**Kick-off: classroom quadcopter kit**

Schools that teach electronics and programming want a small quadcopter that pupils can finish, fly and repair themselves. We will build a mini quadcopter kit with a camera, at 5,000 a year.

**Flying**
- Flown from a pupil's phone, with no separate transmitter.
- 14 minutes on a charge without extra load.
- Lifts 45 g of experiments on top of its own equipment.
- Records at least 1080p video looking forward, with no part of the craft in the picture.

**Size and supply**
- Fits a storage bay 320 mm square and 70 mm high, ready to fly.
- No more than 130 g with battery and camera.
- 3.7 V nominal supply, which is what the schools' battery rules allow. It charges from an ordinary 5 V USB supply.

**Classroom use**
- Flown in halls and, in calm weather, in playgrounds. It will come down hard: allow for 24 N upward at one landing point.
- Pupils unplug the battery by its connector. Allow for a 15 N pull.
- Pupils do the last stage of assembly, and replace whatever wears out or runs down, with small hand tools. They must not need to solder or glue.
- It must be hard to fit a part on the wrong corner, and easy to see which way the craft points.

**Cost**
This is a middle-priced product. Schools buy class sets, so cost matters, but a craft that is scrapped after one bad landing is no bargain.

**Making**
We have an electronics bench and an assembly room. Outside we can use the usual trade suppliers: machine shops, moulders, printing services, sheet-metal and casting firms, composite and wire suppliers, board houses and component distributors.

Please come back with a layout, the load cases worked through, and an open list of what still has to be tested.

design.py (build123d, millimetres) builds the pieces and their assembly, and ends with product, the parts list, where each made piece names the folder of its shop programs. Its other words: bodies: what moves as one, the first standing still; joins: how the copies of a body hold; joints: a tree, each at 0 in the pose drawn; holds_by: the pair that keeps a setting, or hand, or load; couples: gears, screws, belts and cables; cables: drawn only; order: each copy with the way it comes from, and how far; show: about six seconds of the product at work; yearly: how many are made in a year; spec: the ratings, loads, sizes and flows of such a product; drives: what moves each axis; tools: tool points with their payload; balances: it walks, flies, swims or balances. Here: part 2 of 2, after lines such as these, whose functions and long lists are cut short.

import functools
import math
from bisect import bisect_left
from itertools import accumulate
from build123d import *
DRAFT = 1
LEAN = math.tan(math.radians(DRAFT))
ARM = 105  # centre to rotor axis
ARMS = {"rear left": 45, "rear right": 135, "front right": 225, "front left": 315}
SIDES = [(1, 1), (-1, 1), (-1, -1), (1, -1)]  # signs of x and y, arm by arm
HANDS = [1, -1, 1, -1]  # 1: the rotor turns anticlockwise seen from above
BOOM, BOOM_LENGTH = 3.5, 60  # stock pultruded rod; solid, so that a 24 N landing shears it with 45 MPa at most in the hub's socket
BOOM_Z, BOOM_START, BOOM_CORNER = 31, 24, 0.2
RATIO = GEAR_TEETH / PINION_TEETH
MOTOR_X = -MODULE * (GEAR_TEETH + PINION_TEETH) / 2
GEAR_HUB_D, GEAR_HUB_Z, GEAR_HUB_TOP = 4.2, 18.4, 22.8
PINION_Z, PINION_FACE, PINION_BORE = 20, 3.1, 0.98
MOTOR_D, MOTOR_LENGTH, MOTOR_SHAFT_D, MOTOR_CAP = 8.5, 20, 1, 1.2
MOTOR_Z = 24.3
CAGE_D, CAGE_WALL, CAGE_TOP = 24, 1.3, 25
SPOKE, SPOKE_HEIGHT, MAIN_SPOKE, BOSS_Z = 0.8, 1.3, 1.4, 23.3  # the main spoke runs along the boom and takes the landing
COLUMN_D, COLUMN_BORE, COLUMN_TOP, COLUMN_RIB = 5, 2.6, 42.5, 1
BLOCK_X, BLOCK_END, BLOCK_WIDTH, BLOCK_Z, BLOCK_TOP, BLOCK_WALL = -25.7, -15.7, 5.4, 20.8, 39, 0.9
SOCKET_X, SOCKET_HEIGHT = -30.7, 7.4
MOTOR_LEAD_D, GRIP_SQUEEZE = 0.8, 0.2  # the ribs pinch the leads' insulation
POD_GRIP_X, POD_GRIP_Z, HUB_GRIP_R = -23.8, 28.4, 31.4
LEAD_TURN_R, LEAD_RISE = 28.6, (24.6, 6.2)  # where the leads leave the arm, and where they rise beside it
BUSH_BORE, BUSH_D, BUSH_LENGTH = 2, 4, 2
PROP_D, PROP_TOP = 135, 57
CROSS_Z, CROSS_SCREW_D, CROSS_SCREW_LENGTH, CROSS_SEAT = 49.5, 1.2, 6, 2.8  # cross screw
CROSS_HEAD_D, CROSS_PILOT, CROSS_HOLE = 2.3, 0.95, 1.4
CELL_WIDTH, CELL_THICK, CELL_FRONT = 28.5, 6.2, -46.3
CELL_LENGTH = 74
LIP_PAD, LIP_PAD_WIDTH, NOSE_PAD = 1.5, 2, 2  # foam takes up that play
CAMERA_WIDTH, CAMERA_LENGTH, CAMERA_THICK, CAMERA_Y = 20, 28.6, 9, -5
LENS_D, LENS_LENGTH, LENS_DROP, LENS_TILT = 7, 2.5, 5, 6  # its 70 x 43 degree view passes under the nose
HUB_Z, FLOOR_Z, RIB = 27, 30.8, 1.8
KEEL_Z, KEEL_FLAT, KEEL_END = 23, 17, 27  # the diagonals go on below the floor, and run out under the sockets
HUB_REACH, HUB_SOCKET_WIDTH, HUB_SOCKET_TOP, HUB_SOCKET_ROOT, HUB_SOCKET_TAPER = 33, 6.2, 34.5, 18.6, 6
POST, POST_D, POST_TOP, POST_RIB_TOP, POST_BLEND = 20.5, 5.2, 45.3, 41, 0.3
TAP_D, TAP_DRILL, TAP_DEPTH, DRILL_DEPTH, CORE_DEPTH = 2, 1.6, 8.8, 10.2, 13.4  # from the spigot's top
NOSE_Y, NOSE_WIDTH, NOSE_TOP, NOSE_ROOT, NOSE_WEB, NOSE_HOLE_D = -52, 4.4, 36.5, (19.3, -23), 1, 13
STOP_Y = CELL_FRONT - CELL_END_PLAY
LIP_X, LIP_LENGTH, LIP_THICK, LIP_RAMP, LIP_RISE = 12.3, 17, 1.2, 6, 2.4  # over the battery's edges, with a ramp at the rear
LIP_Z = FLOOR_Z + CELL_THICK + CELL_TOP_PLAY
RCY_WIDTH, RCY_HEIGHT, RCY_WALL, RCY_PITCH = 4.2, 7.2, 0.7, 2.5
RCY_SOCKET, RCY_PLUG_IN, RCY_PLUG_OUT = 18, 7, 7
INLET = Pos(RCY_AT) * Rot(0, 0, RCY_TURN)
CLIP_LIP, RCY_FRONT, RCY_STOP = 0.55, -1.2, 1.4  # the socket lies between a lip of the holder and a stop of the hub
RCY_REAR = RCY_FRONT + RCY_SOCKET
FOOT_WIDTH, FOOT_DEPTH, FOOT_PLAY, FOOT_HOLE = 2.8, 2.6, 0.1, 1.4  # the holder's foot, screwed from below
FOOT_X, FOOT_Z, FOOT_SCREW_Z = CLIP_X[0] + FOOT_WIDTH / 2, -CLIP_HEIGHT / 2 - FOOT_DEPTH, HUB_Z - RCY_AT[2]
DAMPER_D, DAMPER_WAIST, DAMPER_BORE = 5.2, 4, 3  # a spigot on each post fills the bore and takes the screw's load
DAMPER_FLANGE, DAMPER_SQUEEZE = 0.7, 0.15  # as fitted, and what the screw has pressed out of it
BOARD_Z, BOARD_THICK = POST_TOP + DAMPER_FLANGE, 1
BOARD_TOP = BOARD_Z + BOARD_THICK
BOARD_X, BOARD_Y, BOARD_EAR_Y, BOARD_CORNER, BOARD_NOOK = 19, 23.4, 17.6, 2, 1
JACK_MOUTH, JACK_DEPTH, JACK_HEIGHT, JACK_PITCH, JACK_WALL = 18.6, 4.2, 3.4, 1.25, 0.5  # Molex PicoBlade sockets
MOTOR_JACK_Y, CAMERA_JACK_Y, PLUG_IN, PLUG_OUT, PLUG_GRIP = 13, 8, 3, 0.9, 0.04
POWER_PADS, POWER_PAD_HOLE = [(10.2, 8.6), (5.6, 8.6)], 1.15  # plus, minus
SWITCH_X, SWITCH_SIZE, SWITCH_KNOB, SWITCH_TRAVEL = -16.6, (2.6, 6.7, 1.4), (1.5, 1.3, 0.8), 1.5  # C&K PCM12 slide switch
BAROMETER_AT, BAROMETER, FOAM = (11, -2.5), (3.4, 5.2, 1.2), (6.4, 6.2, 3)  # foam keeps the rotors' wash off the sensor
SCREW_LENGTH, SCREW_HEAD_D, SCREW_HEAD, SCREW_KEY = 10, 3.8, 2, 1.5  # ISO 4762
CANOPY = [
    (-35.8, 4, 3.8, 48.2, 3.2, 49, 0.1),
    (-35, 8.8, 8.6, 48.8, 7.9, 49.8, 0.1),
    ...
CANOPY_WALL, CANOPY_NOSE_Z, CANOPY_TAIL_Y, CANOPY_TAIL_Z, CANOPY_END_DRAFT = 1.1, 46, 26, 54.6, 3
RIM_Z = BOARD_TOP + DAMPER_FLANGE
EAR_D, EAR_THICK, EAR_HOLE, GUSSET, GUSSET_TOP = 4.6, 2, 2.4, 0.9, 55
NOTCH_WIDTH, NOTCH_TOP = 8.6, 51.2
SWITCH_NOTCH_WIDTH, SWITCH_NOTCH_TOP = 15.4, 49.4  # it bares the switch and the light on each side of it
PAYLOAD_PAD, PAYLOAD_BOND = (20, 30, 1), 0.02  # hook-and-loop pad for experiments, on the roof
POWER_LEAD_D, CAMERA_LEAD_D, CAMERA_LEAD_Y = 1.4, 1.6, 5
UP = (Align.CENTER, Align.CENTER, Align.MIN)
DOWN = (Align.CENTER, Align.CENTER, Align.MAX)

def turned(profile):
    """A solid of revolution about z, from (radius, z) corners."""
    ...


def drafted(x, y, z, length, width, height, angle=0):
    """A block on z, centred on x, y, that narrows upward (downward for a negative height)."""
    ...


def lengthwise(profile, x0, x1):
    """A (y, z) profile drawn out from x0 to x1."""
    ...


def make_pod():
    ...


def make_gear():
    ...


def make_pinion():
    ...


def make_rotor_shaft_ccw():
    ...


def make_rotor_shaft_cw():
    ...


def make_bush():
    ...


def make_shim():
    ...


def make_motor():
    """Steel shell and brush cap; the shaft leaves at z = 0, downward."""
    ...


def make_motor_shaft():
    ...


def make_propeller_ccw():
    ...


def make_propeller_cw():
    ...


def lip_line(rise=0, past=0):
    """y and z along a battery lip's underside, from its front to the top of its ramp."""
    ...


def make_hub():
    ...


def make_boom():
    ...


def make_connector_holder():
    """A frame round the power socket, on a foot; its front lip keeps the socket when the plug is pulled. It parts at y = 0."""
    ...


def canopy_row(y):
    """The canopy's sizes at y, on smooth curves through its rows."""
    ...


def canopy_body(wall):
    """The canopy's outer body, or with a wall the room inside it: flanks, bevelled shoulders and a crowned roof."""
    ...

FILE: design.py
@functools.cache
def canopy_underside(half=30):
    """All that lies below the canopy's rim: it steps over the board and the sockets, and rises to the tail."""
    rim = [(-60, CANOPY_NOSE_Z), (-BOARD_Y - 3, CANOPY_NOSE_Z), (-BOARD_Y - 0.8, RIM_Z)]
    for y in (-MOTOR_JACK_Y, MOTOR_JACK_Y):
        rim += [(y - NOTCH_WIDTH / 2, RIM_Z), (y - NOTCH_WIDTH / 2 + 0.3, NOTCH_TOP), (y + NOTCH_WIDTH / 2 - 0.3, NOTCH_TOP), (y + NOTCH_WIDTH / 2, RIM_Z)]
    rim += [(CANOPY_TAIL_Y, RIM_Z), (CANOPY[-1][0] - 4, CANOPY_TAIL_Z), (70, CANOPY_TAIL_Z), (70, 25), (-60, 25)]
    with BuildPart() as under:
        with BuildSketch(Plane.YZ):
            Polygon(*rim, align=None)
        extrude(amount=half, both=True)
        add(drafted(-BOARD_X + 2, 0, RIM_Z, 8, SWITCH_NOTCH_WIDTH, SWITCH_NOTCH_TOP - RIM_Z))
        with Locations((0, 0, RIM_Z)), GridLocations(2 * POST, 2 * POST, 2, 2):
            Cylinder(EAR_HOLE / 2, EAR_THICK, align=UP)
    return under.part


@functools.cache
def canopy_ears():
    """Four screw ears, each with a gusset up the flank."""
    root, top = POST - 7, RIM_Z + EAR_THICK
    with BuildPart() as ears:
        with BuildSketch(Plane.XY.offset(RIM_Z)):
            with Locations(((POST + root) / 2, POST)):
                SlotCenterToCenter(POST - root, EAR_D)
        extrude(amount=EAR_THICK, taper=DRAFT)
        with BuildPart() as gusset:
            with BuildSketch(Plane.XZ.offset(-POST)):
                Polygon((root, top), (POST - SCREW_HEAD_D / 2 - 0.2, top), (canopy_row(POST)[1] - 0.3, GUSSET_TOP), (root, GUSSET_TOP), align=None)
            extrude(amount=GUSSET, both=True)
            add(drafted(POST, POST, top, 20, GUSSET + 0.1, GUSSET_TOP - top), mode=Mode.INTERSECT)
        mirror(about=Plane.XZ)
        mirror(about=Plane.YZ)
    return ears.part


def make_canopy():
    with BuildPart() as canopy:
        add(canopy_body(0))
        add(canopy_ears())
        add(canopy_body(CANOPY_WALL), mode=Mode.SUBTRACT)
        add(canopy_underside(), mode=Mode.SUBTRACT)
    return canopy.part


def make_payload_pad():
    """The loop half of a hook-and-loop pad, as it lies on the canopy's roof."""
    width, length, thick = PAYLOAD_PAD
    with BuildPart() as pad:
        with Locations((0, 0, GUSSET_TOP)):
            Box(width, length, 20, align=UP)
        add(canopy_body(0).moved(Location((0, 0, PAYLOAD_BOND + thick))), mode=Mode.INTERSECT)
        add(canopy_body(0).moved(Location((0, 0, PAYLOAD_BOND))), mode=Mode.SUBTRACT)
    return pad.part


# ---------------------------------------------------------------- electrics and fasteners


def make_controller():
    with BuildPart() as board:
        with BuildSketch() as outline:
            Rectangle(2 * BOARD_Y, 2 * BOARD_Y)
            with Locations((BOARD_Y, 0), (-BOARD_Y, 0)):
                Rectangle(2 * (BOARD_Y - BOARD_X), 2 * BOARD_EAR_Y, mode=Mode.SUBTRACT)
            fillet([v for v in outline.vertices() if abs(v.X) < BOARD_X + 0.1], BOARD_NOOK)
            fillet([v for v in outline.vertices() if abs(v.X) > BOARD_Y - 0.1], BOARD_CORNER)
            with GridLocations(2 * POST, 2 * POST, 2, 2):
                Circle(DAMPER_WAIST / 2, mode=Mode.SUBTRACT)
            with Locations(*POWER_PADS):
                Circle(POWER_PAD_HOLE / 2, mode=Mode.SUBTRACT)
        extrude(amount=BOARD_THICK)
    return board.part


def make_damper():
    """The grommet as sold, before it is squeezed."""
    r, waist, bore, flange = DAMPER_D / 2, DAMPER_WAIST / 2, DAMPER_BORE / 2, DAMPER_FLANGE + DAMPER_SQUEEZE
    high = BOARD_THICK + flange
    with BuildPart() as damper:
        add(turned([(bore, -flange), (r, -flange), (r, 0), (waist, 0), (waist, BOARD_THICK), (r, BOARD_THICK), (r, high), (bore, high)]))
    return damper.part


def jack_room(poles, tight=0):
    """The keyed mouth of a 1.25 mm socket, seen along x."""
    width, height = JACK_PITCH * poles + 0.8 + tight, JACK_HEIGHT - 2 * JACK_WALL
    with BuildSketch(Plane.YZ) as room:
        with Locations((0, JACK_HEIGHT / 2)):
            Rectangle(width, height)
        with Locations((0, JACK_WALL + height)):
            Rectangle(width + 0.6, 0.8, align=(Align.CENTER, Align.MAX))
    return room.sketch


def jack(poles):
    """A surface-mount socket on z = 0 with its mouth at x = 0, facing +x."""
    room, width = jack_room(poles), JACK_PITCH * poles + 2
    with BuildPart() as socket:
        Box(JACK_DEPTH, width, JACK_HEIGHT, align=(Align.MAX, Align.CENTER, Align.MIN))
        with Locations((-0.4, 0, 0)):
            Box(JACK_DEPTH - 1, width + 3.2, JACK_HEIGHT - 0.5, align=(Align.MAX, Align.CENTER, Align.MIN))
        extrude(room, amount=PLUG_IN, dir=(-1, 0, 0), mode=Mode.SUBTRACT)
    return socket.part


def plug(poles):
    room = jack_room(poles, PLUG_GRIP)
    with BuildPart() as part:
        extrude(room, amount=PLUG_IN, dir=(-1, 0, 0))
        with Locations((0, 0, JACK_HEIGHT / 2)):
            Box(PLUG_OUT, JACK_PITCH * poles + 1.8, JACK_HEIGHT - 2 * JACK_WALL, align=(Align.MIN, Align.CENTER, Align.CENTER))
    return part.part


def make_motor_socket():
    return jack(2)


def make_motor_plug():
    return plug(2)


def make_camera_socket():
    return jack(4)


def make_camera_plug():
    return plug(4)


def make_power_switch():
    """The slide switch's case on z = 0; its knob points to -x."""
    with BuildPart() as case:
        Box(*SWITCH_SIZE, align=UP)
        with Locations((-SWITCH_SIZE[0] / 2, 0, SWITCH_SIZE[2] / 2)):
            Box(SWITCH_SIZE[0], SWITCH_KNOB[1] + SWITCH_TRAVEL, SWITCH_KNOB[2] + 0.05, mode=Mode.SUBTRACT)
    return case.part


def make_switch_knob():
    with BuildPart() as knob:
        Box(SWITCH_KNOB[0] + SWITCH_SIZE[0] / 2, *SWITCH_KNOB[1:], align=(Align.MAX, Align.CENTER, Align.CENTER))
    return knob.part


def power_plug_section(tight=0):
    """Two bevelled corners key the plug."""
    with BuildSketch(Plane.XZ) as section:
        Rectangle(RCY_WIDTH - 2 * RCY_WALL + tight, RCY_HEIGHT - 2 * RCY_WALL + tight)
        chamfer(section.vertices().group_by(Axis.X)[0], 0.6)
    return section.sketch


def make_power_socket():
    section = power_plug_section()
    with BuildPart() as socket:
        Box(RCY_WIDTH, RCY_SOCKET, RCY_HEIGHT, align=(Align.CENTER, Align.MIN, Align.CENTER))
        chamfer(socket.edges().filter_by(Axis.Y), 0.2)
        extrude(section, amount=RCY_PLUG_IN, dir=(0, 1, 0), mode=Mode.SUBTRACT)
    return socket.part


def make_power_plug():
    section = power_plug_section(PLUG_GRIP)
    with BuildPart() as part:
        extrude(section, amount=RCY_PLUG_IN, dir=(0, 1, 0))
        extrude(section, amount=RCY_PLUG_OUT, dir=(0, -1, 0))
    return part.part


def make_battery():
    with BuildPart() as cell:
        Box(CELL_WIDTH, CELL_LENGTH, CELL_THICK, align=(Align.CENTER, Align.MIN, Align.MIN))
        fillet(cell.edges().filter_by(Axis.Y), 0.7)
    return cell.part


def make_lip_pad():
    """A foam strip as it is stuck under a lip and up its ramp, before the battery squeezes it."""
    line = lip_line(past=-0.2)
    return lengthwise([*line, *((y, z - LIP_PAD) for y, z in line[::-1])], -LIP_PAD_WIDTH / 2, LIP_PAD_WIDTH / 2)


def make_nose_pad():
    """A foam pad on the nose's finger, before the battery squeezes it."""
    with BuildPart() as pad:
        Box(NOSE_WIDTH - 0.2, NOSE_PAD, NOSE_TOP - FLOOR_Z, align=(Align.CENTER, Align.MIN, Align.MIN))
    return pad.part


def make_camera():
    """A cased module hanging from z = 0, with its lens to the front, a little downward, and a card slot behind."""
    with BuildPart() as camera:
        Box(CAMERA_WIDTH, CAMERA_LENGTH, CAMERA_THICK, align=DOWN)
        fillet(camera.edges().filter_by(Axis.Z), 1.5)
        with Locations(Location((0, -CAMERA_LENGTH / 2, -LENS_DROP), (90 + LENS_TILT, 0, 0))):
            add(turned([(0, -1), (LENS_D / 2, -1), (LENS_D / 2, LENS_LENGTH), (LENS_D / 4, LENS_LENGTH), (LENS_D / 4, LENS_LENGTH - 0.8), (0, LENS_LENGTH - 0.8)]))
        with Locations((0, CAMERA_LENGTH / 2, 2 - CAMERA_THICK)):
            Box(11.4, 4, 1, mode=Mode.SUBTRACT)
    return camera.part


def make_board_screw():
    r, head_r = TAP_D / 2, SCREW_HEAD_D / 2
    with BuildPart() as screw:
        add(turned([(0, -SCREW_LENGTH), (r - 0.25, -SCREW_LENGTH), (r, 0.25 - SCREW_LENGTH), (r, 0), (head_r, 0), (head_r, SCREW_HEAD), (0, SCREW_HEAD)]))
        fillet(screw.edges().filter_by(GeomType.CIRCLE).sort_by(Axis.Z)[-1], 0.2)
        with BuildSketch(Plane.XY.offset(SCREW_HEAD)):
            RegularPolygon(SCREW_KEY / 2, 6, major_radius=False)
        extrude(amount=-SCREW_HEAD / 2, mode=Mode.SUBTRACT)
    return screw.part


def make_propeller_screw():
    """A pointed tapping screw with a cross-recessed pan head."""
    r, head_r, head = CROSS_SCREW_D / 2, CROSS_HEAD_D / 2, 1
    with BuildPart() as screw:
        add(turned([(0, -CROSS_SCREW_LENGTH), (0.1, -CROSS_SCREW_LENGTH), (r, 1.6 * r - CROSS_SCREW_LENGTH), (r, 0), (head_r, 0), (head_r, head), (0, head)]))
        fillet(screw.edges().filter_by(GeomType.CIRCLE).sort_by(Axis.Z)[-1], 0.4)
        with Locations((0, 0, head)), PolarLocations(0, 2, angular_range=180):
            Box(1.2, 0.3, 0.6, align=DOWN, mode=Mode.SUBTRACT)
    return screw.part


def make_holder_screw():
    return make_propeller_screw()


def make_barometer_cover():
    """A foam pad, as it lies over the sensor."""
    with BuildPart() as pad:
        Box(*FOAM, align=UP)
        Box(*BAROMETER, align=UP, mode=Mode.SUBTRACT)
    return pad.part


# ---------------------------------------------------------------- places

PODS = [Rot(0, 0, angle) * Pos(ARM, 0, 0) for angle in ARMS.values()]
MOTORS = [pod * Pos(MOTOR_X, 0, MOTOR_Z) for pod in PODS]
ROTORS = [pod * Rot(0, 0, turn) for pod, turn in zip(PODS, (0, 0, 180, 180))]
JACKS = [Pos(sx * JACK_MOUTH, sy * MOTOR_JACK_Y, BOARD_TOP) * Rot(0, 0, 90 - 90 * sx) for sx, sy in SIDES]
CAMERA_JACK = Pos(-JACK_MOUTH, CAMERA_JACK_Y, BOARD_Z) * Rot(0, 180, 0)
SWITCH = Pos(SWITCH_X - 0.3, 0, BOARD_TOP)

if __name__ == "__main__":
    pod, boom, bush, shim, gear, pinion = make_pod(), make_boom(), make_bush(), make_shim(), make_gear(), make_pinion()
    shaft_ccw, shaft_cw = make_rotor_shaft_ccw(), make_rotor_shaft_cw()
    motor, motor_shaft, ccw, cw, lip_pad = make_motor(), make_motor_shaft(), make_propeller_ccw(), make_propeller_cw(), make_lip_pad()
    damper, board_screw, propeller_screw, motor_socket, motor_plug = make_damper(), make_board_screw(), make_propeller_screw(), make_motor_socket(), make_motor_plug()
    assembly = Compound(children=[
        Pos(0, 0, 0) * make_hub(),  # Hub-1
        *[Rot(0, 0, angle) * Pos(BOOM_START, 0, BOOM_Z) * boom for angle in ARMS.values()],  # Boom
        *[place * pod for place in PODS[:2]],  # Black pod
        *[place * pod for place in PODS[2:]],  # White pod
        *[place * Pos(0, 0, z) * bush for z in (BOSS_Z, COLUMN_TOP - BUSH_LENGTH) for place in PODS],  # Bush
        *[place * shaft_ccw for place in ROTORS[::2]],  # Rotor shaft CCW
        *[place * shaft_cw for place in ROTORS[1::2]],  # Rotor shaft CW
        *[place * Pos(0, 0, GEAR_HUB_TOP) * shim for place in PODS],  # Thrust shim
        *[place * gear for place in PODS],  # Gear
        *[place * motor for place in MOTORS],  # Motor
        *[place * motor_shaft for place in MOTORS],  # Motor shaft
        *[place * Pos(MOTOR_X, 0, PINION_Z) * pinion for place in PODS],  # Pinion
        *[place * ccw for place in ROTORS[::2]],  # White propeller CCW
        *[place * cw for place in ROTORS[1::2]],  # Black propeller CW
        *[place * Location((CROSS_SEAT, 0, CROSS_Z), (0, 90, 0)) * propeller_screw for place in ROTORS],  # Propeller screw
        INLET * make_connector_holder(),  # Connector holder-1
        INLET * Location((FOOT_X, 0, FOOT_SCREW_Z), (180, 0, 0)) * make_holder_screw(),  # Holder screw-1
        INLET * Pos(0, RCY_FRONT, 0) * make_power_socket(),  # Power socket-1
        INLET * Pos(0, RCY_FRONT, 0) * make_power_plug(),  # Power plug-1
        Pos(0, CELL_FRONT, FLOOR_Z) * make_battery(),  # Battery-1
        *[Pos(s * (LIP_X + LIP_PAD_WIDTH / 2), 0, 0) * lip_pad for s in (1, -1)],  # Lip pad
        Pos(0, STOP_Y - LEAN * (FLOOR_Z - HUB_Z), FLOOR_Z) * make_nose_pad(),  # Nose pad-1
        Pos(0, CAMERA_Y, KEEL_Z) * make_camera(),  # Camera-1
        Pos(0, 0, BOARD_Z) * make_controller(),  # Controller-1
        Pos(*BAROMETER_AT, BOARD_TOP) * make_barometer_cover(),  # Barometer cover-1
        *[Pos(sx * POST, sy * POST, BOARD_Z) * damper for sx, sy in SIDES],  # Damper
        *[place * motor_socket for place in JACKS],  # Motor socket
        *[place * motor_plug for place in JACKS],  # Motor plug
        CAMERA_JACK * make_camera_socket(),  # Camera socket-1
        CAMERA_JACK * make_camera_plug(),  # Camera plug-1
        SWITCH * make_power_switch(),  # Power switch-1
        SWITCH * Pos(0, SWITCH_TRAVEL / 2, SWITCH_SIZE[2] / 2) * make_switch_knob(),  # Switch knob-1
        Pos(0, 0, 0) * make_canopy(),  # Canopy-1
        Pos(0, 0, 0) * make_payload_pad(),  # Payload pad-1
        *[Pos(sx * POST, sy * POST, RIM_Z + EAR_THICK) * board_screw for sx, sy in SIDES],  # Board screw
    ])


# ---------------------------------------------------------------- product


def bent(corners, radius):
    """Points and directions of a lead that runs through corners, with each corner rounded."""
    corners = [Vector(c) for c in corners]
    ways = [(b - a).normalized() for a, b in zip(corners, corners[1:])]
    spots = [(corners[0], ways[0])]
    for corner, before, after in zip(corners[1:], ways, ways[1:]):
        half = math.radians(before.get_angle(after)) / 2
        leg = max(radius * math.tan(half), 0.6)
        crest = corner + (after - before).normalized() * leg * math.tan(half / 2)
        spots += [(corner - before * leg, before), (crest, (before + after).normalized()), (corner + after * leg, after)]
    spots.append((corners[-1], ways[-1]))
    spots = [spot for spot, following in zip(spots, spots[1:]) if (following[0] - spot[0]).length > 0.5] + spots[-1:]
    return [["frame", [round(v, 2) for v in spot], [round(v, 3) for v in way]] for spot, way in spots]


def lead(d, colour, corners, bend=3.2):
    return {"d": d, "finish": f"{colour} plastic", "through": bent(corners, bend * d)}


def motor_lead(k, side, colour):
    # From the motor's cap down the pod's side, through the pod's clip, under the boom, through the hub's clip and up to the board's edge
    (sx, sy), bend, apart, lift = SIDES[k], 3.2 * MOTOR_LEAD_D, side * MOTOR_LEAD_D / 2, MOTOR_LEAD_D / 2 + 0.05
    top, flank, down, hub_end = MOTOR_Z + MOTOR_LENGTH, BLOCK_WIDTH / 2 + lift, BLOCK_END - 2 + apart, HUB_REACH - ARM
    under_boom, under_hub, outward = BOOM_Z - BOOM / 2 - lift, HUB_Z - lift, -sx * sy
    turn, rise = (LEAD_TURN_R - ARM - outward * apart / 2, -apart), (LEAD_RISE[0] - ARM - outward * apart, outward * LEAD_RISE[1] - apart)
    in_arm = [(down + 2 * bend, 2 * apart, top), (down + 2 * bend, 2 * apart, top + bend), (down, flank, top + bend), (down, flank, POD_GRIP_Z - apart), (SOCKET_X - 1.5, flank, POD_GRIP_Z - apart),
              (SOCKET_X - 9 + 3 * apart, -apart, under_boom - lift), (SOCKET_X - 14, -apart, under_boom), (hub_end + 7, -apart, under_boom), (hub_end + 1.2, -apart, under_hub),
              (*turn, under_hub), (*rise, under_hub), (*rise, LIP_Z)]
    y, out, plug_z = sy * MOTOR_JACK_Y + sx * side * JACK_PITCH / 2, JACK_MOUTH + PLUG_OUT, BOARD_TOP + JACK_HEIGHT / 2
    return lead(MOTOR_LEAD_D, colour, [*(at(PODS[k], *p) for p in in_arm), (sx * (out + bend), y, BOARD_Z - 1.5), (sx * (out + bend), y, plug_z), (sx * out, y, plug_z)])


def at(place, *point):
    return [round(v, 3) for v in (place * Pos(*point)).position]


def way(place, *direction):
    return [round(a - b, 3) for a, b in zip(at(place, *direction), at(place, 0, 0, 0))]


NUMBERS = (1, 2, 3, 4)
PROPELLERS = ["White propeller CCW-1", "Black propeller CW-1", "White propeller CCW-2", "Black propeller CW-2"]
SHAFTS = ["Rotor shaft CCW-1", "Rotor shaft CW-1", "Rotor shaft CCW-2", "Rotor shaft CW-2"]
POD_PIECES = ["Black pod-1", "Black pod-2", "White pod-1", "White pod-2"]  # white ones show the front
OUTWARD = [[sx * math.sqrt(0.5), sy * math.sqrt(0.5), 0] for sx, sy in SIDES]
MOTOR = "coreless DC motor 8520, 3.7 V, 50000 rpm either way, 2.3 A, shaft end knurled, with leads and plug"
RED_Z, BLACK_Z, PLUG_Y = RCY_PITCH / 2, -RCY_PITCH / 2, RCY_FRONT - RCY_PLUG_OUT
CAMERA_PLUG_Z = BOARD_Z - JACK_HEIGHT / 2


def arm_steps(n):
    """One arm, built aside."""
    return {"group": f"arm {n}", "steps": [
        {"put": [POD_PIECES[n - 1]]},
        {"put": [f"Bush-{n}"], "from": [0, 0, -1], "travel": 30},
        {"put": [f"Bush-{n + 4}"], "from": [0, 0, 1], "travel": 10},
        {"put": [SHAFTS[n - 1]], "from": [0, 0, 1], "travel": 30},
        {"put": [f"Thrust shim-{n}"], "from": [0, 0, -1], "travel": 30},
        {"put": [f"Gear-{n}"], "from": [0, 0, -1], "travel": 30},
        {"put": [f"Boom-{n}"], "from": [-v for v in OUTWARD[n - 1]], "travel": 15},
    ]}


def motor_steps(n):
    """A motor goes into the finished frame with its plug on; its leads are pressed into the two open clips."""
    return [
        {"group": f"motor {n}", "steps": [{"put": [f"Motor-{n}", f"Motor shaft-{n}"]}, {"put": [f"Pinion-{n}"], "from": [0, 0, -1], "travel": 6}]},
        {"put": [f"@motor {n}"], "from": [0, 0, 1], "travel": 40},
        {"put": [f"Motor plug-{n}"], "from": [SIDES[n - 1][0], 0, 0], "travel": 10},
    ]


def spin(turns):
    """All rotors, each its own way; turns in the order of the arms."""
    return {f"{name} rotor": 360 * hand * n for name, hand, n in zip(ARMS, HANDS, turns)}


product = {
    "name": "Geared classroom quadcopter",
    "yearly": 5000,
    "pieces": {
        "Hub": {"folder": "hub", "material": "PA6-GF30", "finish": "black plastic", "threads": [{"male": False, "d": TAP_D, "pitch": 0.4, "from": [sx * POST, sy * POST, RIM_Z], "to": [sx * POST, sy * POST, RIM_Z - TAP_DEPTH]} for sx, sy in SIDES]},
        "Black pod": {"folder": "pod", "material": "PA6-GF30", "finish": "black plastic"},
        "White pod": {"folder": "pod", "material": "PA6-GF30", "finish": "white plastic"},
        "Connector holder": {"folder": "connector_holder", "material": "PA6", "finish": "black plastic"},
        "Canopy": {"folder": "canopy", "material": "ABS", "finish": "#141a3c plastic"},
        "Gear": {"folder": "gear", "material": "acetal (POM)", "finish": "white plastic"},
        "Pinion": {"folder": "pinion", "material": "PA6", "finish": "white plastic"},
        "Rotor shaft CCW": {"folder": "rotor_shaft_ccw", "material": "bolt steel 23MnB4", "finish": "blackened steel"},
        "Rotor shaft CW": {"folder": "rotor_shaft_cw", "material": "bolt steel 23MnB4", "finish": "blackened steel"},
        "White propeller CCW": {"folder": "propeller_ccw", "material": "ABS", "finish": "white plastic"},
        "Black propeller CW": {"folder": "propeller_cw", "material": "ABS", "finish": "#38383a plastic"},
        "Controller": {"folder": "controller", "material": "FR4", "finish": "#d8c9a0 plastic"},
        "Boom": {"bought": "pultruded carbon fibre square rod 3.5 x 3.5, 60 long", "material": "carbon fibre", "finish": "#1c1c1e plastic", "grams": 1.15},
        "Bush": {"bought": "oil-filled sintered bronze bush 2 x 4 x 2", "material": "sintered bronze", "finish": "bronze", "grams": 0.12},
        "Thrust shim": {"bought": "hardened shim washer 2 x 4 x 0.2", "material": "steel", "finish": "steel", "grams": 0.02},
        "Motor": {"bought": MOTOR, "material": "steel", "finish": "blackened steel", "grams": 4.85},
        "Motor shaft": {"bought": MOTOR, "material": "steel", "finish": "steel", "grams": 0.15},
        "Propeller screw": {"bought": "TAPPING 1.2x6", "finish": "blackened steel"},
        "Holder screw": {"bought": "TAPPING 1.2x6", "finish": "blackened steel"},
        "Barometer cover": {"bought": "open-cell foam pad 3 thick, adhesive at its edges", "material": "foam", "finish": "black foam", "grams": 0.005},
        "Lip pad": {"bought": "self-adhesive foam tape 1.5 thick, 2 wide", "material": "foam", "finish": "black foam", "grams": 0.005},
        "Nose pad": {"bought": "self-adhesive foam pad 2 thick", "material": "foam", "finish": "black foam", "grams": 0.005},
        "Payload pad": {"bought": "self-adhesive hook-and-loop pad 20 x 30, loop half", "material": "PA6", "finish": "black plastic", "grams": 0.2},
        "Board screw": {"bought": "nylon socket head screw M2 x 10", "material": "PA6", "finish": "#303032 plastic", "grams": 0.06, "threads": [{"male": True, "d": TAP_D, "pitch": 0.4, "from": [0, 0, 0], "to": [0, 0, -SCREW_LENGTH]}]},
        "Damper": {"bought": "silicone anti-vibration grommet, bore 3, for a 4 mm hole, 40 Shore A", "material": "silicone", "finish": "dark grey rubber", "grams": 0.03},
        "Battery": {"bought": "LiPo pouch battery 1S 3.7 V 1200 mAh 15C in a shrink sleeve, with a protection circuit that reads its own thermistor", "finish": "black plastic", "grams": 29},
        "Camera": {"bought": "Wi-Fi camera module 1080p in its case, with a tilting lens, 3.4 to 4.2 V, 450 mA", "finish": "white plastic", "grams": 8},
        "Power socket": {"bought": "JST RCY 2-pole socket SYR-02T", "material": "PA6", "finish": "#e8382c plastic", "grams": 0.5},
        "Power plug": {"bought": "JST RCY 2-pole plug SYP-02T", "material": "PA6", "finish": "#e8382c plastic", "grams": 0.3},
        "Motor socket": {"bought": "PicoBlade 53261-0271 socket, 2 poles, 1.25 mm, 2.5 A", "finish": "white plastic", "grams": 0.1},
        "Motor plug": {"bought": "PicoBlade 51021-0200 plug, 2 poles, 1.25 mm, 2.5 A", "finish": "white plastic", "grams": 0.05},
        "Power switch": {"bought": "slide switch PCM12, SPDT, 6 V 0.3 A", "finish": "steel", "grams": 0.1},
        "Switch knob": {"bought": "slide switch PCM12, SPDT, 6 V 0.3 A", "finish": "black plastic", "grams": 0.005},
        "Camera socket": {"bought": "PicoBlade 53261-0471 socket, 4 poles, 1.25 mm", "finish": "white plastic", "grams": 0.15},
        "Camera plug": {"bought": "PicoBlade 51021-0400 plug, 4 poles, 1.25 mm", "finish": "white plastic", "grams": 0.08},
    },
    "bodies": {
        "frame": ["Hub-1"],
        "switch knob": ["Switch knob-1"],
        **{f"{name} rotor": [SHAFTS[n - 1], f"Gear-{n}", f"Thrust shim-{n}", PROPELLERS[n - 1], f"Propeller screw-{n}"] for n, name in enumerate(ARMS, 1)},
        **{f"{name} armature": [f"Motor shaft-{n}", f"Pinion-{n}"] for n, name in enumerate(ARMS, 1)},
    },
    "joins": [
        *(join for n in NUMBERS for join in (
            [f"Boom-{n}", "Hub-1", "glue"], [f"Boom-{n}", POD_PIECES[n - 1], "glue"],
            [f"Bush-{n}", POD_PIECES[n - 1], "press"], [f"Bush-{n + 4}", POD_PIECES[n - 1], "press"], [f"Motor-{n}", POD_PIECES[n - 1], "press"],
            [f"Gear-{n}", SHAFTS[n - 1], "press"], [f"Pinion-{n}", f"Motor shaft-{n}", "press"],
            [f"Motor socket-{n}", "Controller-1", "solder"], [f"Motor plug-{n}", f"Motor socket-{n}", "press"],
            [f"Damper-{n}", "Controller-1", "snap"],
        )),
        ["Barometer cover-1", "Controller-1", "glue"], ["Power socket-1", "Connector holder-1", "press"], ["Power plug-1", "Power socket-1", "press"],
        ["Power switch-1", "Controller-1", "solder"], ["Camera socket-1", "Controller-1", "solder"], ["Camera plug-1", "Camera socket-1", "press"],
        *([pad, "Hub-1", "glue"] for pad in ("Lip pad-1", "Lip pad-2", "Nose pad-1")),
        ["Payload pad-1", "Canopy-1", "glue"],
        ["Battery-1", "Hub-1", "snap"], ["Camera-1", "Hub-1", "snap"],
    ],
    "joints": [
        *({"name": f"{name} rotor", "type": "hinge", "on": "frame", "moves": f"{name} rotor", "at": at(place, 0, 0, BOOM_Z), "axis": [0, 0, 1]} for name, place in zip(ARMS, PODS)),
        *({"name": f"{name} motor", "type": "hinge", "on": "frame", "moves": f"{name} armature", "at": at(place, 0, 0, MOTOR_LENGTH / 2), "axis": [0, 0, 1]} for name, place in zip(ARMS, MOTORS)),
        {"name": "power switch", "type": "slide", "on": "frame", "moves": "switch knob", "at": at(SWITCH, 0, 0, SWITCH_SIZE[2] / 2), "axis": [0, -1, 0], "range": [0, SWITCH_TRAVEL], "holds_by": ["Power switch-1", "Switch knob-1"]},
    ],
    "couples": [{"follows": f"{name} motor", "drive": f"{name} rotor", "ratio": -RATIO, "between": [f"Pinion-{n}", f"Gear-{n}"]} for n, name in enumerate(ARMS, 1)],
    # The motor gives 0.69 mN m an ampere; through 5.42 : 1 at 88 % that is 4.5 mN m at 1.5 A and 7 mN m at 2.3 A. Its 0.42 ohm are an estimate.
    # A rotor lifts 29 g at 4,800 rpm in hover and 41 g at 5,650 rpm with the payload; at full throttle 50 g at 3.7 V, and 61 g at 6,900 rpm on a full cell.
    "drives": [{"joint": f"{name} rotor", "by": [f"Motor-{n}", f"Motor shaft-{n}"], "rated": 0.0045, "peak": 0.007, "speed": 6900 * 6, "brake": False} for n, name in enumerate(ARMS, 1)],
    "tools": [{"on": "Canopy-1", "at": [0, 0, round(sum(canopy_row(0)[4:]) + PAYLOAD_PAD[2], 1)], "payload_kg": 0.045}],
    "balances": True,

    # VBAT: the cell, 3.7 V, by the red plug and two 22 AWG leads to J1: 3.7 A in hover, 5.7 A with the payload, 10 A in a burst. Its protection lies inside the pack.
    #   The red plug is run above the 3 A that JST gives for an RCY, as is usual in model aircraft.
    #   Motors 1 to 4, 2.3 A at full throttle: MOSFETs Q1 to Q4 with freewheel diodes, sockets J2 to J5, two 26 AWG leads each.
    #   The four motors and their plugs are alike, with the black lead on pin 1. The sockets' poles set the direction: plus is on pin 1 for the
    #   anticlockwise rotors (rear left, front right), on pin 2 for the clockwise ones (rear right, front left).
    #   A blocked motor would take 8.8 A. Each MOSFET has a 20 milliohm shunt that the processor reads every millisecond, through amplifiers U8 to U11:
    #   it cuts the duty back to hold 2.5 A in the motor, the plugs' rating, and disarms after half a second at that limit.
    # VSW: VBAT behind the main MOSFET Q6, 1 A at most; the slide switch or the USB plug turns it on.
    # +4V: boost converter U7 from VSW, 0.75 A, in regulation down to a cell of 2.5 V.
    #   Camera, 0.45 A: MOSFET Q5, socket J6 and a four-core lead with the serial link.
    # +3V3: regulator U5 from +4V, 0.3 A, for processor, inertial sensor, barometer, shunt amplifiers and Wi-Fi module, all on the board.
    #   Lights: a green one (on, armed, full) and a red one (low cell, charging) under the board's rear corners, and a second pair beside the switch.
    # VBUS: Micro-B socket J7, 5 V, 0.4 A, for charger U6. While it is plugged in, whichever way the switch stands, the processor shows the charge
    #   and keeps motors, camera and Wi-Fi off; it takes 15 mA, so the cell gains 0.38 A and the charge ends at 30 mA.
    # Stop: the switch takes away the gate drive and pull-downs shut Q1 to Q4; the red plug isolates all. There are no brakes or encoders.
    "cables": [
        *(motor_lead(k, side, colour) for k in range(len(PODS)) for side, colour in ((1, "dark grey"), (-1, "black"))),
        lead(POWER_LEAD_D, "#e8382c", [(CELL_WIDTH / 2 - 1.5, CELL_FRONT, 35.4), (17, CELL_FRONT - 1.6, 35.7), (24, -42.5, 35.5), (25.5, -34, 22.5), (29.5, -23, 24.5), at(INLET, 0, PLUG_Y - 6.5, RED_Z), at(INLET, 0, PLUG_Y, RED_Z)]),
        lead(POWER_LEAD_D, "black", [(CELL_WIDTH / 2 - 1.5, CELL_FRONT, 33.2), (16.5, CELL_FRONT - 1.4, 33.5), (22.7, -41.8, 33.5), (23.8, -33, 22), (27.5, -21, 23.5), at(INLET, 0, PLUG_Y - 4.6, BLACK_Z), at(INLET, 0, PLUG_Y, BLACK_Z)]),
        lead(POWER_LEAD_D, "#e8382c", [at(INLET, 0, RCY_REAR, RED_Z), at(INLET, 0, RCY_REAR + 2.8, RED_Z), (14.8, 19, 43.2), (POWER_PADS[0][0], POWER_PADS[0][1] + 1.4, 43), (*POWER_PADS[0], BOARD_Z)]),
        lead(POWER_LEAD_D, "black", [at(INLET, 0, RCY_REAR, BLACK_Z), at(INLET, 0, RCY_REAR + 4.6, BLACK_Z), (14.5, 15.6, 41.2), (*POWER_PADS[1], 41.2), (*POWER_PADS[1], BOARD_Z)]),
        lead(CAMERA_LEAD_D, "black", [(-CAMERA_WIDTH / 2, CAMERA_LEAD_Y, KEEL_Z - 4), (-26, CAMERA_LEAD_Y, KEEL_Z - 4), (-26, CAMERA_JACK_Y, CAMERA_PLUG_Z), (-JACK_MOUTH - PLUG_OUT, CAMERA_JACK_Y, CAMERA_PLUG_Z)]),
    ],
    # The arms are bonded on a flat jig. The power socket's leads are soldered to the bare controller, on the bench, and its holder is fitted after the
    # controller, so that the two come off together when one more screw is undone. The battery's leads and plug are fed through its channel ahead of it.
    "order": [
        {"put": ["Hub-1"]},
        {"put": ["Lip pad-1", "Lip pad-2"], "from": [0, 0, -1], "travel": 20},
        {"put": ["Nose pad-1"], "from": [0, 1, 0], "travel": 10},
        *(step for n in NUMBERS for step in (arm_steps(n), {"put": [f"@arm {n}"], "from": OUTWARD[n - 1], "travel": 15})),
        {"group": "controller", "steps": [
            {"put": ["Controller-1"]},
            {"put": [f"Motor socket-{n}" for n in NUMBERS], "from": [0, 0, 1], "travel": 10},
            {"put": ["Power switch-1", "Switch knob-1"], "from": [0, 0, 1], "travel": 10},
            {"put": ["Barometer cover-1"], "from": [0, 0, 1], "travel": 10},
            {"put": ["Camera socket-1"], "from": [0, 0, -1], "travel": 10},
            {"put": [f"Damper-{n}" for n in NUMBERS], "from": [0, 0, 1], "travel": 10},
        ]},
        {"put": ["@controller"], "from": [0, 0, 1], "travel": 20},
        {"group": "power inlet", "steps": [{"put": ["Connector holder-1"]}, {"put": ["Power socket-1"], "from": way(INLET, 0, 1, 0), "travel": 10}]},
        {"put": ["@power inlet"], "path": [[0, 0, FOOT_DEPTH], [15, 0, 0]]},
        {"put": ["Holder screw-1"], "from": [0, 0, -1], "travel": 10},
        *(step for n in NUMBERS for step in motor_steps(n)),
        {"put": ["Camera-1"], "from": [0, 0, -1], "travel": 20},
        {"put": ["Camera plug-1"], "from": [-1, 0, 0], "travel": 10},
        {"group": "canopy", "steps": [{"put": ["Canopy-1"]}, {"put": ["Payload pad-1"], "from": [0, 0, 1], "travel": 10}]},
        {"put": ["@canopy"], "from": [0, 0, 1], "travel": 20},
        {"put": [f"Board screw-{n}" for n in NUMBERS], "from": [0, 0, 1], "travel": 20},
        {"put": ["Battery-1"], "from": [0, 1, 0], "travel": 90},
        {"put": ["Power plug-1"], "from": way(INLET, 0, -1, 0), "travel": 15},
        {"put": PROPELLERS, "from": [0, 0, 1], "travel": 20},
        *({"put": [f"Propeller screw-{n}"], "from": way(place, 1, 0, 0), "travel": 8} for n, place in enumerate(ROTORS, 1)),
    ],
    "show": [
        {"light": True, "seconds": 0.4},
        {"move": spin((1, 1, 1, 1)), "seconds": 1.2},  # arming
        {"move": spin((6, 6, 6, 6)), "seconds": 1.8, "steady": True},  # climb
        {"move": spin((11, 11, 9, 9)), "seconds": 1.4, "steady": True},  # pitch forward
        {"move": spin((15, 13, 13, 11)), "seconds": 1.2, "steady": True},  # yaw
        {"move": {"power switch": SWITCH_TRAVEL}, "seconds": 0.4},  # off
    ],
    "spec": {"grams": 109, "volts": 3.7, "watts": 17, "run_hours": 0.23, "loads": [
        *({"on": name, "newtons": 0.6, "way": [0, 0, 1], "at": at(place, 0, 0, PROP_TOP)} for name, place in zip(PROPELLERS, PODS)),  # full lift
        {"on": "Connector holder-1", "newtons": 15, "way": way(INLET, 0, -1, 0), "at": at(INLET, 0, RCY_FRONT, 0)},  # pulling the plug
        {"on": "Black pod-1", "newtons": 24, "way": [0, 0, 1], "at": at(PODS[0], CAGE_D / 2 - CAGE_WALL / 2, 0, 0)},
    ]},
}
